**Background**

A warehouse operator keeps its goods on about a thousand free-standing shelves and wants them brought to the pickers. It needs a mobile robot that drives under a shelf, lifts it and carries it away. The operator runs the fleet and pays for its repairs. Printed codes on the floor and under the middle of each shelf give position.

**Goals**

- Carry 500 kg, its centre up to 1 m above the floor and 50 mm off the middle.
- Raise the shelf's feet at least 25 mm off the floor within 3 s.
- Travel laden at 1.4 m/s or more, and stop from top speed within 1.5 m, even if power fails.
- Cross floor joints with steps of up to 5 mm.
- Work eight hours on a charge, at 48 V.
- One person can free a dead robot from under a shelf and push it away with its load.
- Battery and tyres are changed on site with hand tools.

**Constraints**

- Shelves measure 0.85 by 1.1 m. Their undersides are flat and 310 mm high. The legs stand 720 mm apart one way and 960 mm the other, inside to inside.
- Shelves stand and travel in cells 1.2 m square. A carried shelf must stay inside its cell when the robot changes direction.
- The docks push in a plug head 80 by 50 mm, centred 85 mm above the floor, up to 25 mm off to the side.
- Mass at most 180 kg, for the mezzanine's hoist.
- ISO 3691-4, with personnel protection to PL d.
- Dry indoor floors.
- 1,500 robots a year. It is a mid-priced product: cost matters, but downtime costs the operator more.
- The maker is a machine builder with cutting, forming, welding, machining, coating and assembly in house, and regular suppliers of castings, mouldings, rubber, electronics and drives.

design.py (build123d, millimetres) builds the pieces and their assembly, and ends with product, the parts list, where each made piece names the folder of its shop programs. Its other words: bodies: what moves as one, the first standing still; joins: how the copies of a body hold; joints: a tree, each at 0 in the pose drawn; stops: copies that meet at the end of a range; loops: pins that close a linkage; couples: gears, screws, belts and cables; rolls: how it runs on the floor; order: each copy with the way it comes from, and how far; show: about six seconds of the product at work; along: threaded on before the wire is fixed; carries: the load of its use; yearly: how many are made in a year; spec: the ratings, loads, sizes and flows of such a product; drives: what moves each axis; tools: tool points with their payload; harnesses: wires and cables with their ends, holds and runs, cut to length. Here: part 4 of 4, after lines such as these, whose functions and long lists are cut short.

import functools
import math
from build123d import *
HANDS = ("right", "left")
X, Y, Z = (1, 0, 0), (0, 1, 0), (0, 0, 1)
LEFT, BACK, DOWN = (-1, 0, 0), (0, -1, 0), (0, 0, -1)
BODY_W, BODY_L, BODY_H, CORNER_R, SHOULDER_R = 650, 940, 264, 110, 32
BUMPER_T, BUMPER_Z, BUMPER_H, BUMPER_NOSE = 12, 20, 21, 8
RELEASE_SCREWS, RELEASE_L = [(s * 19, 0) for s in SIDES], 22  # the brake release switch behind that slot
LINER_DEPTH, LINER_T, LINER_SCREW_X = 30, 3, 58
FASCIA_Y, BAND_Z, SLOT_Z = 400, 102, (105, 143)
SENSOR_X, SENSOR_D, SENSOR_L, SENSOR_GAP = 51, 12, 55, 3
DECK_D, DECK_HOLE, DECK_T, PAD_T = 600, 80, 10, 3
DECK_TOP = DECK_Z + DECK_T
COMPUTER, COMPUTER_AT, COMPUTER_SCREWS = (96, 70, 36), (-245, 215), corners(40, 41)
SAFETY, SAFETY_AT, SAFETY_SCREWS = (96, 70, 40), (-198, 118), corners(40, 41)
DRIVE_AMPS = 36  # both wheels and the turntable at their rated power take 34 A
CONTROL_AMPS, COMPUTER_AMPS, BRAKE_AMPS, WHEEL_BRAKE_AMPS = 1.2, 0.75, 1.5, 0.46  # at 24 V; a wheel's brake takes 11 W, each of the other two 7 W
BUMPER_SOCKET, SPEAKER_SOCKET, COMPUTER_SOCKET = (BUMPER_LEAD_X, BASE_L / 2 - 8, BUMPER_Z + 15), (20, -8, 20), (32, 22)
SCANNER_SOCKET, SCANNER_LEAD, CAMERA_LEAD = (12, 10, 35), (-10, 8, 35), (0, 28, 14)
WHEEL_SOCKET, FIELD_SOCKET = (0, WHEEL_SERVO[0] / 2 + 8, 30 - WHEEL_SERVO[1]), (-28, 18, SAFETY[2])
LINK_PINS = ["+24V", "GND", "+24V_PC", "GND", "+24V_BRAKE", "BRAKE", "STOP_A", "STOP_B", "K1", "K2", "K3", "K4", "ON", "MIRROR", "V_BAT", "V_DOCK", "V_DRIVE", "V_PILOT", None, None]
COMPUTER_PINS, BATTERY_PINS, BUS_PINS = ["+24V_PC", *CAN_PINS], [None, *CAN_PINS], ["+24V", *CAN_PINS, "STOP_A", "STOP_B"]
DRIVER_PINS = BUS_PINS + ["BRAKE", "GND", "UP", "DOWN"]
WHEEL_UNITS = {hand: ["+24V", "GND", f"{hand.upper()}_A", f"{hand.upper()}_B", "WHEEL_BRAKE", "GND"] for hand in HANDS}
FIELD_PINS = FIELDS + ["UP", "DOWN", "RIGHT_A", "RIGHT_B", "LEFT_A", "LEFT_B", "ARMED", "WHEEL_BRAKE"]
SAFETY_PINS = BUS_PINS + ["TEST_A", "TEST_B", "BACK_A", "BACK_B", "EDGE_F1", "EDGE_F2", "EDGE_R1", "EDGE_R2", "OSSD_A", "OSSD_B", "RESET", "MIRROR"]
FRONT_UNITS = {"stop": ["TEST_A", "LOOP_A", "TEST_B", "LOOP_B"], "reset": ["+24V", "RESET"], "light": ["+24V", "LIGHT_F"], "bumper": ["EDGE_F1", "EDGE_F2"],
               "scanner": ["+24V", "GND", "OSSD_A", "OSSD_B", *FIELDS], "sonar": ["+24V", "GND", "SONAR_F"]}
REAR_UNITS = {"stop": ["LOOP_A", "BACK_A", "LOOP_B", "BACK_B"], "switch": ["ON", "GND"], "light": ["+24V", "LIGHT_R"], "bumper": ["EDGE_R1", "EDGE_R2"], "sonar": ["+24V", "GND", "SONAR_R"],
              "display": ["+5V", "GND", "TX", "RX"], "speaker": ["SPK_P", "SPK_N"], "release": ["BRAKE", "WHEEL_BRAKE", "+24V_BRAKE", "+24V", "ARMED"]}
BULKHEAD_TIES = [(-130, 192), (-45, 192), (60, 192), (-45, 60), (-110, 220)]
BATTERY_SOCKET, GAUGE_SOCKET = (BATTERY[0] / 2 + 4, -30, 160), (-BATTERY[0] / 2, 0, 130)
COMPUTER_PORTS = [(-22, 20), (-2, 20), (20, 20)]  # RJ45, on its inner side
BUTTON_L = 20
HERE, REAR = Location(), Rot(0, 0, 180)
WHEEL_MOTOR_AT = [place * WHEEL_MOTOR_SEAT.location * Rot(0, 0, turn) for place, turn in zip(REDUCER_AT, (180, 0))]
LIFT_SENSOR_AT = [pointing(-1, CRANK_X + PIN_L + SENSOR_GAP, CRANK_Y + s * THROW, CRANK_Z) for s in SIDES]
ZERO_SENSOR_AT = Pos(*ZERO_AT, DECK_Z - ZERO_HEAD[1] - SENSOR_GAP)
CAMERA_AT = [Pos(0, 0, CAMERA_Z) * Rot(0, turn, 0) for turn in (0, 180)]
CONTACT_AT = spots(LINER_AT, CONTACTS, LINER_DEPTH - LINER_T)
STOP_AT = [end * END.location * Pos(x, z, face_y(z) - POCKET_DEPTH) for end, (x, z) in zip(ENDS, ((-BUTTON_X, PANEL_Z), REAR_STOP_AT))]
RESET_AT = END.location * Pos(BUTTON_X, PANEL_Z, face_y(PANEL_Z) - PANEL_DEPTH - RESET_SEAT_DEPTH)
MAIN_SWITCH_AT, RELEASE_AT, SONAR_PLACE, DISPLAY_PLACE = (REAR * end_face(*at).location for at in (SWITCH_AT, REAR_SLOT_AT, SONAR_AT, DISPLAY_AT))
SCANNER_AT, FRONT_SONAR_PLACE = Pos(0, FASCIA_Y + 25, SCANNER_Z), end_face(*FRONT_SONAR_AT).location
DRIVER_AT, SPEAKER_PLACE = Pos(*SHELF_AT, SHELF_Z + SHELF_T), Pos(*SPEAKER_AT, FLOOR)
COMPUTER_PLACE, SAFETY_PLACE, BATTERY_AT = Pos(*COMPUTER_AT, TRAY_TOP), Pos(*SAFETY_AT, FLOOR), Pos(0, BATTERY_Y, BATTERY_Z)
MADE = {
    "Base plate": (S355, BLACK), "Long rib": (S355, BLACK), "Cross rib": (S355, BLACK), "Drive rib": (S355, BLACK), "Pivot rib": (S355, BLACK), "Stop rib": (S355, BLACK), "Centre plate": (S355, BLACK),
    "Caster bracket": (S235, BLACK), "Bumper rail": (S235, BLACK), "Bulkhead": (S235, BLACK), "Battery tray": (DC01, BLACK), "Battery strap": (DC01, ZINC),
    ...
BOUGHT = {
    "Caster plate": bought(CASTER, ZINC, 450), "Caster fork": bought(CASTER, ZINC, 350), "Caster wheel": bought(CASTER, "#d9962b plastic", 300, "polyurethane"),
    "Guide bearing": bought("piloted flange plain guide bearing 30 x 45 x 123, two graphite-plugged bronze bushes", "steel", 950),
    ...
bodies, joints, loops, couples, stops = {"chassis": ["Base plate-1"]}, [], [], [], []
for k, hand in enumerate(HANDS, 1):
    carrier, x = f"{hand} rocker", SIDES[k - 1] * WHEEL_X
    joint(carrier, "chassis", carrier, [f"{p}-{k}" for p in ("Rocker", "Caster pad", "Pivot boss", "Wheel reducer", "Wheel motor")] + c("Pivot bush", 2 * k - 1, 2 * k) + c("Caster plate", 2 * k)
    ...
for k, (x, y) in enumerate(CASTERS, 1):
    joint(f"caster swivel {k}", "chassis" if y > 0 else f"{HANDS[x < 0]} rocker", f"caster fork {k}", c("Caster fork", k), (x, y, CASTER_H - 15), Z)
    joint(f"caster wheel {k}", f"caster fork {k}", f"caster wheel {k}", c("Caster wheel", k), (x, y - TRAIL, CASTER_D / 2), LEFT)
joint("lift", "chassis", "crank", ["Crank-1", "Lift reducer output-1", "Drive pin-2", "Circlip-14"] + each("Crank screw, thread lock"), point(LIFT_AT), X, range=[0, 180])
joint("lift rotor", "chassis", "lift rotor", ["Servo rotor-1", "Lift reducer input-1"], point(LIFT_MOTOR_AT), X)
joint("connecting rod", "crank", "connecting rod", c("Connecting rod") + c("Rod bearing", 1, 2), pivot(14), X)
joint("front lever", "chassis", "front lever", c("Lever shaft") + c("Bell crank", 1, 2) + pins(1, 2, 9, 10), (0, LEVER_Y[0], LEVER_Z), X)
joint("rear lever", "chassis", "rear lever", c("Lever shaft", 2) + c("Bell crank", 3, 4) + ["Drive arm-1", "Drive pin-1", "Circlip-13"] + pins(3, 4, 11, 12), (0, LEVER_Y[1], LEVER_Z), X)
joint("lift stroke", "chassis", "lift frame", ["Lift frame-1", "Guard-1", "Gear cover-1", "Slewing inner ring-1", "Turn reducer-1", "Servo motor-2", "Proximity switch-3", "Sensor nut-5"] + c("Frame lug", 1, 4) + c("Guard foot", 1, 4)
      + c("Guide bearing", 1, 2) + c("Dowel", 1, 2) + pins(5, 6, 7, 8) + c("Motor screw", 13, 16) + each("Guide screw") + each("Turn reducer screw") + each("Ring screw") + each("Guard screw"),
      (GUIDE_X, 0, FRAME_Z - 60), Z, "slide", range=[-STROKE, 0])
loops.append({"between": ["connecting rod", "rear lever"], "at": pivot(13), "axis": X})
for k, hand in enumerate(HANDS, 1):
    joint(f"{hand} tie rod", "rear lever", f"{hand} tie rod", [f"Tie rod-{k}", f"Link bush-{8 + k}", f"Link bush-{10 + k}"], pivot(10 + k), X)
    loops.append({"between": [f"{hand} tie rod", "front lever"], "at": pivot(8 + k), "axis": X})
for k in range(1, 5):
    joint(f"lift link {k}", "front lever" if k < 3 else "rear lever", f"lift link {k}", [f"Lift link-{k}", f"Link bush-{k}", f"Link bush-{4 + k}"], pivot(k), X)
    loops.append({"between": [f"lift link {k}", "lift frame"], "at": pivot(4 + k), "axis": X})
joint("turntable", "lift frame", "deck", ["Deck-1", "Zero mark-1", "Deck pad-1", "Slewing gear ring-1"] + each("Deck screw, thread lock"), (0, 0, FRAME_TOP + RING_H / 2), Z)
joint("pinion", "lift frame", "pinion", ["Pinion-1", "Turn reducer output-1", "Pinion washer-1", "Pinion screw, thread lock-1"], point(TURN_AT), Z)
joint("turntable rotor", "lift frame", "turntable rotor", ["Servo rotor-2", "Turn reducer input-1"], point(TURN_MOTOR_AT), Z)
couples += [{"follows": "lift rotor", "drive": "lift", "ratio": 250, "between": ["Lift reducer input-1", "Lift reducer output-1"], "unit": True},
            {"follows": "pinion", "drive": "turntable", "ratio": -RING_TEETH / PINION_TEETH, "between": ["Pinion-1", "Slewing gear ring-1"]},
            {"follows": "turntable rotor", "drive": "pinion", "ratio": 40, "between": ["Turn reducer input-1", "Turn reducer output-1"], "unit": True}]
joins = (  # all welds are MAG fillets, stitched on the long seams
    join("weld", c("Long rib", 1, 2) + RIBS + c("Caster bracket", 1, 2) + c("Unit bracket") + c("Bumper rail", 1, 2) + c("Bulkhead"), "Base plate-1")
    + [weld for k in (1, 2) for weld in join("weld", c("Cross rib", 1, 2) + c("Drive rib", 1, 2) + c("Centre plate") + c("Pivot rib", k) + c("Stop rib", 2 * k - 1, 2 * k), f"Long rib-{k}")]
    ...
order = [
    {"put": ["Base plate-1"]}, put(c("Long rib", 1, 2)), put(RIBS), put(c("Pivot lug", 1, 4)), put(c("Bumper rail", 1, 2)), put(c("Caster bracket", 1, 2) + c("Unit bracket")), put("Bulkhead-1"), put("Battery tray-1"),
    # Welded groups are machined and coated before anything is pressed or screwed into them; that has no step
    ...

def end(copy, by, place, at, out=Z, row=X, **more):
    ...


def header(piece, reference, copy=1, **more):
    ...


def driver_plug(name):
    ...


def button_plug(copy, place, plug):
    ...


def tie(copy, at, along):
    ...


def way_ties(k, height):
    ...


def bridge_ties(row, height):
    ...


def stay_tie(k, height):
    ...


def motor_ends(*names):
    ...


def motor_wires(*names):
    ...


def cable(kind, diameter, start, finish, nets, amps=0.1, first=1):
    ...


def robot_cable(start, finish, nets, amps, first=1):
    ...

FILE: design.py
def encoder_cables(*names):
    """A third pair feeds the brakes of lift and turntable."""
    nets = ("5V", "0V", "DATA_P", "DATA_N", "BRAKE_P", "BRAKE_N")
    return [robot_cable(f"{name} enc", f"{name} enc lead", [f"{name.upper()}_{net}" for net in (nets[:4] if name in HANDS else nets)], 0.3) for name in names]


def sensor_cable(socket, sensor, first=1):
    return cable("3x0.14 robot cable", 3.5, socket, sensor, ["+24V", "GND", sensor.upper()], 0.02, first)


def sensor_lead(k, place):
    return end(f"Proximity switch-{k}", "lead", place, (0, 0, -SENSOR_L), DOWN)


def signal_wire(net, start, finish, amps=None):
    """Supply wires name their current, and are thicker."""
    size, amps = (22, amps) if amps else (24, 2 * WHEEL_BRAKE_AMPS if "BRAKE" in net else 0.2)
    return [net, start, finish, f"AWG{size} {'black' if net == 'GND' else 'red' if net[0] == '+' else 'yellow' if net[-2:] in ('_A', '_B') or 'EDGE' in net else 'blue'}", amps]


def panel_wires(units):
    ends = [(unit, pin, net) for unit, nets in units.items() for pin, net in enumerate(nets, 1)]
    return [signal_wire(net + ">LIGHT" * net.startswith("LIGHT"), f"panel.{k}", f"{unit}.{pin}") for k, (unit, pin, net) in enumerate(ends, 1)]


def straight_wires(start, finish, nets, *amps):
    return [signal_wire(net, f"{start}.{k}", f"{finish}.{k}", *amps[k - 1:k]) for k, net in enumerate(nets, 1) if net]


def network_port(k):
    return end("Computer-1", "RJ45", COMPUTER_PLACE, (COMPUTER[0] / 2, *COMPUTER_PORTS[k - 1]), X, Y, keyed="any port serves")


def network_cable(start, finish):
    return {"kind": "Cat6 slim patch cable", "d": 3.8, "from": start, "to": finish, "amps": 0.1}


def braid(*via):
    return {"via": list(via), "cover": "braid"}


def spiral(*via):
    """A wrap that unwinds, so that one motor or sensor comes out with its own leads."""
    return {"via": list(via), "cover": "spiral"}


# Rails: BAT 48 V 38 A from the battery; DRIVE 48 V 36 A through the 40 A fuse F1 and the DC contactors K1 and K2 in series to the servo driver, precharged through K4. Both wheels at peak torque and
# full speed would take 73 A; the fuse bears that for seconds. DOCK 54.6 V 25 A from the charging contacts through F2 and K3; the charger feeds only while its pilot contact is made.
# Three 24 V 1.67 A converters on the power board are fed by BAT through F3 or by DOCK through F4. +24V gives 1.18 A at most: safety controller with the coils of K1, K2 and K4 0.3, +5V 1 A (display,
# speaker and +3V3 0.2 A) 0.24, driver's logic 0.22, scanner 0.13, light bars 0.1, K3 0.08, speed encoders 0.06, sonars 0.05. +24V_PC gives 0.75 A to the computer and its cameras. +24V_BRAKE gives 0.92 A
# to the wheels' brakes, and 0.29 more to each of the other two for the seconds that its axis moves.
# Brakes: BRAKE is +24V_BRAKE behind an auxiliary contact of K1 and one of K2 in series, so either contactor closes all four when it drops, whatever the motors feed back into DRIVE. The lift's and the
# turntable's go on through the driver. The wheels' go through the release switch behind the rear slot, which is in reach under a shelf: slid over, it feeds them from +24V_BRAKE and opens ARMED, so that a
# dead robot is pushed away with its load and cannot drive. With a flat battery a 48 V service pack on the charging contacts feeds it.
# Servo driver: each of the four motors has a channel (phases on an MR60, encoder on a JST PA, which fits none of its 24 V Micro-Fit sockets); the lift's two switches and the deck's zero switch go to
# its inputs, and the former are looped on to its control socket.
# Safety controller: it watches both stop buttons on two channels, both safety edges, the scanner's two field outputs and ARMED. Its outputs STOP_A and STOP_B alone feed the coils of K1, K2 and K4 and
# the driver's torque-off inputs. After a button or an edge they stay off until the reset button is pressed with both mirror contacts closed and WHEEL_BRAKE dead. From the wheels' speed encoders and the
# lift's switches it picks one of the scanner's six fields, by two of four wires: 0.15 m long to 0.3 m/s, 0.5 m to 0.8 and 1.4 m to 1.57; as wide as the body with the deck down, so that it passes between
# a shelf's legs, and as wide as the load, less its legs, with the deck up. Its wires pass through the control board as plain tracks.
# Control board: sonars, display, speaker and light bars hang on its front and rear sockets. It talks CAN with driver, computer, safety controller and battery.
# Cameras and scanner go to the computer by Ethernet. There is no fan.
harnesses = [
    {"name": "Battery lead", "after": "Battery-1",
     "ends": {"pack": end("Battery-1", "XT90", BATTERY_AT, BATTERY_SOCKET, X, Y), "board": header("Power", "J1")},
     "runs": [["pack", 130, [222, 308, 200], "board"]],
     "wires": [["GND", "board.1", "pack.1", "8 mm2 silicone black", DRIVE_AMPS + 2], ["BAT", "board.2", "pack.2", "8 mm2 silicone red", DRIVE_AMPS + 2]]},
    {"name": "Battery gauge lead", "after": "Battery-1",
     "ends": {"pack": end("Battery-1", "Micro-Fit 2x2", BATTERY_AT, GAUGE_SOCKET, LEFT, Y, keyed="a printed sleeve"), "board": header("Control", "J8", keyed="the lead's length")},
     "runs": [{"via": ["board", 120, [-205, 335, 172], "pack"], "cover": "twisted"}], "wires": straight_wires("board", "pack", BATTERY_PINS, 0.1, 0.1)},
    {"name": "Safety lead", "after": "Computer screw-1",
     "ends": {"board": header("Control", "J7", keyed="the lead's length"), "controller": end("Safety controller-1", "Micro-Fit 2x9", SAFETY_PLACE, (0, 0, SAFETY[2]))},
     "runs": [braid("board", 320, [-262, 270, 192], [-250, 200, 185], [-215, 135, 140], "controller")], "wires": straight_wires("board", "controller", SAFETY_PINS, 0.4, 0.4)},
    {"name": "Field lead", "after": "Computer screw-1",
     "ends": {"board": header("Control", "J9"), "controller": end("Safety controller-1", "Micro-Fit 2x6", SAFETY_PLACE, FIELD_SOCKET)},
     "runs": [braid("board", 320, [-280, 270, 200], [-264, 205, 196], [-238, 150, 145], "controller")], "wires": straight_wires("board", "controller", FIELD_PINS)},
    {"name": "Power loom", "after": "Socket bracket screw-1",
     "ends": {"drives": header("Power", "J2", keyed="socket contacts"), "charger": header("Power", "J3", keyed="pin contacts, and the lead's length"), "pilot": header("Power", "J5"), "supply": driver_plug("supply"),
              **motor_ends("turn"), "zero": driver_plug("zero"), "home": sensor_lead(3, ZERO_SENSOR_AT),
              **{pole: end(f"Contact nut-{k}", "ring M6", CONTACT_AT[k - 1], (0, 0, LINER_T + 5.2), out, Z) for k, (pole, out) in enumerate((("plus", X), ("minus", BACK), ("sense", X)), 1)}},
     "holds": {**way_ties(1, 9.3), "stay": stay_tie(2, 4.2)},
     "runs": [["drives", 210, [200, 178, 188], [140, 155, 145], "w4"], ["charger", 180, [170, 205, 168], [134, 165, 140], "w4"],
              braid("turn lead", 170, [100, 192, 150], [126, 155, 134], "w4"), ["turn enc lead", 185, [100, 208, 150], [130, 165, 134], "w4"], ["home", 235, [165, 110, 210], [140, 160, 175], [128, 140, 138], "w4"],
              spiral("w4", 121, "w3", 106, "w2", 106, "w1"),
              ["w1", 220, [140, -250, 180], [205, -254, 228], "supply"], braid("w1", 155, [136, -256, 165], [162, -262, 208], "turn"), ["w1", 185, [127, -260, 170], [148, -280, 218], "turn enc"],
              ["w1", 135, [130, -258, 160], [144, -270, 198], "zero"], ["w1", 160, "stay"], ["stay", 125, [95, -404, 110], "plus"], ["stay", 190, [90, -404, 132], [5, -390, 130], "minus"],
              ["pilot", 205, [215, 165, 160], [140, 148, 140], "w4"], ["stay", 140, [90, -400, 120], "sense"]],
     "wires": [["GND", "drives.1", "supply.1", "8 mm2 silicone black", DRIVE_AMPS], ["DRIVE", "drives.2", "supply.2", "8 mm2 silicone red", DRIVE_AMPS], ["PILOT", "pilot.1", "sense.1", "AWG20 blue", 0.01],
               ["GND", "charger.1", "minus.1", "AWG12 silicone black", 25], ["DOCK", "charger.2", "plus.1", "AWG12 silicone orange", 25], *motor_wires("turn")],
     "cables": [*encoder_cables("turn"), sensor_cable("zero", "home")]},
    {"name": "Right motor leads", "after": "Unit screw-1", "ends": motor_ends("right"),
     "runs": [braid("right lead", 170, [184, -275, 232], "right"), ["right enc lead", 178, [211, -275, 232], "right enc"]],
     "wires": motor_wires("right"), "cables": encoder_cables("right")},
    {"name": "Left motor loom", "after": "Bridge screw-1", "ends": motor_ends("left", "lift"), "holds": bridge_ties(1, 7.5),
     "runs": [braid("left lead", 200, [-202, -285, 222], "b1"), ["left enc lead", 175, [-177, -285, 222], "b1"], braid("lift lead", 135, [-195, -315, 240], "b1"), ["lift enc lead", 130, [-195, -335, 238], "b1"],
              spiral("b1", 81, "b2", 86, "b3", 86, "b4"),
              braid("b4", 125, [185, -338, 222], "left"), ["b4", 105, [165, -338, 218], "left enc"], braid("b4", 135, [185, -362, 222], "lift"), ["b4", 115, [165, -360, 218], "lift enc"]],
     "wires": motor_wires("left", "lift"), "cables": encoder_cables("left", "lift")},
    {"name": "Lift switch leads", "after": "Sensor nut-3",
     "ends": {"limits": {**driver_plug("limits"), "fitted_in_place": True}, "down": sensor_lead(1, LIFT_SENSOR_AT[0]), "up": sensor_lead(2, LIFT_SENSOR_AT[1])},
     "runs": [["down", 165, [125, -295, 180], [145, -355, 204], "limits"], ["up", 120, [122, -342, 180], [142, -364, 200], "limits"]],
     "cables": [sensor_cable("limits", "down"), sensor_cable("limits", "up", 4)]},
    {"name": "Rear signal loom", "after": "Bumper-2",
     "ends": {"panel": header("Control", "J5"), "bus": header("Control", "J2"), "control": driver_plug("control"), "light": header("Light", "J1", 2),
              "stop": button_plug("Stop button-2", STOP_AT[1], "JST XH 4"), "switch": button_plug("Main switch-1", MAIN_SWITCH_AT, "JST XH 2"), "sonar": button_plug("Sonar-1", SONAR_PLACE, "JST PH 3"),
              "display": end("Display-1", "JST XH 4", DISPLAY_PLACE, (0, 0, -BUTTON_L), DOWN), "speaker": end("Speaker-1", "JST XH 2", SPEAKER_PLACE, SPEAKER_SOCKET),
              "bumper": end("Bumper-2", "JST XH 2", REAR, BUMPER_SOCKET, BACK, keyed="the lead's length"), "release": end("Brake release switch-1", "JST XH 5", RELEASE_AT, (0, 0, -RELEASE_L), DOWN),
              "wheels": header("Control", "J10"), **{hand: end(f"Wheel motor-{k}", "Nano-Fit 2x3", WHEEL_MOTOR_AT[k - 1], WHEEL_SOCKET, DOWN) for k, hand in enumerate(HANDS, 1)}},
     "holds": {**way_ties(2, 7.5), **bridge_ties(-1, 6.5), "stay": stay_tie(3, 7)},
     "runs": [braid("panel", 260, [-200, 262, 182], [-170, 200, 165], "w4"), braid("bus", 230, [-180, 252, 168], [-160, 195, 155], "w4"), ["wheels", 275, [-166, 268, 192], [-150, 200, 170], "w4"],
              ["w2", 290, [-142, -190, 160], [-142, -245, 215], [-168, -272, 238], [-196, -240, 220], "left"], ["b4", 245, [172, -362, 242], [197, -290, 240], "right"],
              braid("w4", 123, [-128, 60, 134], "w3", 106, "w2", 108, [-128, -185, 135], "w1", 162, [-128, -250, 127], [-128, -303, 112], "stay", 180, [-148, -416, 155], [-172, -388, 208], "b1", 81, "b2", 86, "b3", 86, "b4"),
              {"via": ["stay", 120, [-105, -405, 105], "speaker"], "cover": "twisted"}, braid("stay", 115, [-120, -420, 150], "display"),
              braid("b2", 115, [-12, -405, 220], [0, -425, 192], "sonar"), braid("b4", 120, [142, -396, 205], [118, -410, 162], "stop"), braid("b4", 205, [150, -404, 195], [128, -418, 100], "switch"),
              braid("b4", 245, [152, -408, 192], [132, -404, 90], "release"), braid("b4", 275, [156, -412, 190], [138, -412, 70], [112, -425, 38], "bumper"),
              braid("b4", 110, [160, -395, 238], "light"), braid("b4", 160, [205, -392, 222], "control")],
     "wires": panel_wires(REAR_UNITS) + straight_wires("bus", "control", DRIVER_PINS)[len(BUS_PINS):],
     "cables": [cable("3x2x0.25 screened twisted pair cable", 5.4, "bus", "control", BUS_PINS, 0.3),
                *[robot_cable("wheels", hand, nets, WHEEL_BRAKE_AMPS, 1 + k * len(nets)) for k, (hand, nets) in enumerate(WHEEL_UNITS.items())]]},
    {"name": "Front signal loom", "after": "Bumper-1",
     "ends": {"panel": header("Control", "J4"), "link": header("Control", "J1"), "power": header("Power", "J4"), "light": header("Light", "J1"),
              "stop": button_plug("Stop button-1", STOP_AT[0], "JST XH 4"), "reset": button_plug("Reset button-1", RESET_AT, "JST XH 2"), "sonar": button_plug("Front sonar-1", FRONT_SONAR_PLACE, "JST PH 3"),
              "scanner": end("Laser scanner-1", "JST PH 8", SCANNER_AT, SCANNER_SOCKET, after="Scanner screw-1"), "bumper": end("Bumper-1", "JST XH 2", HERE, BUMPER_SOCKET, BACK, keyed="the lead's length")},
     "holds": {f"t{k}": tie("Bulkhead-1", (x, FASCIA_Y + (4.8 if k < 4 else 2.4), z), X) for k, (x, z) in enumerate(BULKHEAD_TIES[:4], 1)},
     "runs": [braid("panel", 175, [-225, 375, 180], "t1"), braid("link", 135, [-190, 375, 175], "t1"), braid("t1", 86, "t2", 106, "t3", 235, [150, 402, 175], [225, 368, 170], "power"),
              braid("panel", 290, [-225, 380, 150], [-165, 386, 135], [-149, 384, 105], [-136, 402, 80], [-95, 406, 62], "t4"),
              braid("t4", 140, [-35, 420, 48], [-100, 425, 36], "bumper"), braid("t4", 115, [5, 412, 58], "sonar"), braid("t1", 125, [-112, 418, 205], [-165, 416, 235], "light"),
              braid("t1", 90, [-95, 418, 185], "reset"), braid("t3", 100, [105, 410, 204], "stop"), braid("t2", 90, [0, 418, 206], "scanner")],
     "wires": panel_wires(FRONT_UNITS) + straight_wires("link", "power", LINK_PINS, CONTROL_AMPS, 1.8, COMPUTER_AMPS, 1.8, 2 * WHEEL_BRAKE_AMPS, BRAKE_AMPS)},
    {"name": "Computer lead", "after": "Computer screw-1",
     "ends": {"board": header("Control", "J3"), "computer": end("Computer-1", "Micro-Fit 2x2", COMPUTER_PLACE, (*COMPUTER_SOCKET, COMPUTER[2]))},
     "runs": [{"via": ["board", 120, [-245, 255, 170], "computer"], "cover": "twisted"}], "wires": straight_wires("board", "computer", COMPUTER_PINS, COMPUTER_AMPS, COMPUTER_AMPS)},
    {"name": "Camera leads", "after": "Computer screw-1",
     "ends": {**{f"camera {k}": end(f"Camera-{k}", "lead", CAMERA_AT[k - 1], CAMERA_LEAD, Y) for k in (1, 2)}, **{f"port {k}": network_port(k) for k in (1, 2)}}, "holds": {"stay": stay_tie(1, 3.6)},
     "runs": [["camera 1", 102, "stay", 205, [-62, 176, 124], "port 1"], ["camera 2", 98, "stay", 220, [-62, 184, 124], "port 2"]], "cables": [network_cable(f"camera {k}", f"port {k}") for k in (1, 2)]},
    {"name": "Scanner lead", "after": "Scanner screw-1",
     "ends": {"scanner": end("Laser scanner-1", "lead", SCANNER_AT, SCANNER_LEAD), "port": network_port(3)},
     "holds": {"t": tie("Bulkhead-1", (BULKHEAD_TIES[4][0], FASCIA_Y + 2.1, BULKHEAD_TIES[4][1]), X)},
     "runs": [["scanner", 135, [-40, 420, 220], "t", 330, [-152, 404, 220], [-178, 372, 220], [-160, 280, 208], [-150, 238, 155], "port"]], "cables": [network_cable("scanner", "port")]},
]
PAYLOAD_KG = 500
product = {
    "name": "Shelf-lifting warehouse mobile robot",
    "yearly": 1500,
    "pieces": {**{name: {"folder": name.lower().replace(" ", "_"), "material": material, "finish": finish} for name, (material, finish) in MADE.items()}, **BOUGHT},
    "bodies": bodies, "joins": joins, "joints": joints, "loops": loops, "couples": couples, "stops": stops,
    "rolls": {"along": Y, "wheels": [[f"{hand} wheel", f"Tyre-{k}"] for k, hand in enumerate(HANDS, 1)] + [[f"caster wheel {k}", f"Caster wheel-{k}"] for k in range(1, 5)]},
    "drives": [*[{"joint": f"{hand} wheel", "by": [f"Wheel motor-{k}", f"Wheel motor rotor-{k}"], "rated": 28, "peak": 85, "speed": 900, "brake": True} for k, hand in enumerate(HANDS, 1)],
               {"joint": "lift", "by": ["Servo motor-1", "Servo rotor-1"], "rated": 260, "peak": 520, "speed": 72, "brake": True},
               {"joint": "turntable", "by": ["Servo motor-2", "Servo rotor-2"], "rated": 200, "peak": 400, "speed": 90, "brake": True}],
    "tools": [{"on": "Deck pad-1", "at": [0, 0, DECK_TOP + PAD_T], "payload_kg": PAYLOAD_KG}],
    "carries": [{"on": ["Deck pad-1"], "newtons": 9.81 * PAYLOAD_KG}],
    "harnesses": harnesses,
    "order": order,
    "show": [{"light": True, "seconds": 0.3}, {"move": {"lift": 180}, "seconds": 2.5}, {"move": {"roll": 700}, "seconds": 1.2}, {"move": {"lift": 0}, "seconds": 2.5},
             {"move": {"turntable": 90}, "seconds": 1.3}, {"move": {"roll": 0}, "seconds": 1.4}],
    "spec": {"size": [BODY_W, BODY_L + 2 * BUMPER_NOSE, DECK_TOP + PAD_T], "grams": 150000, "volts": 48, "run_hours": 8},
}
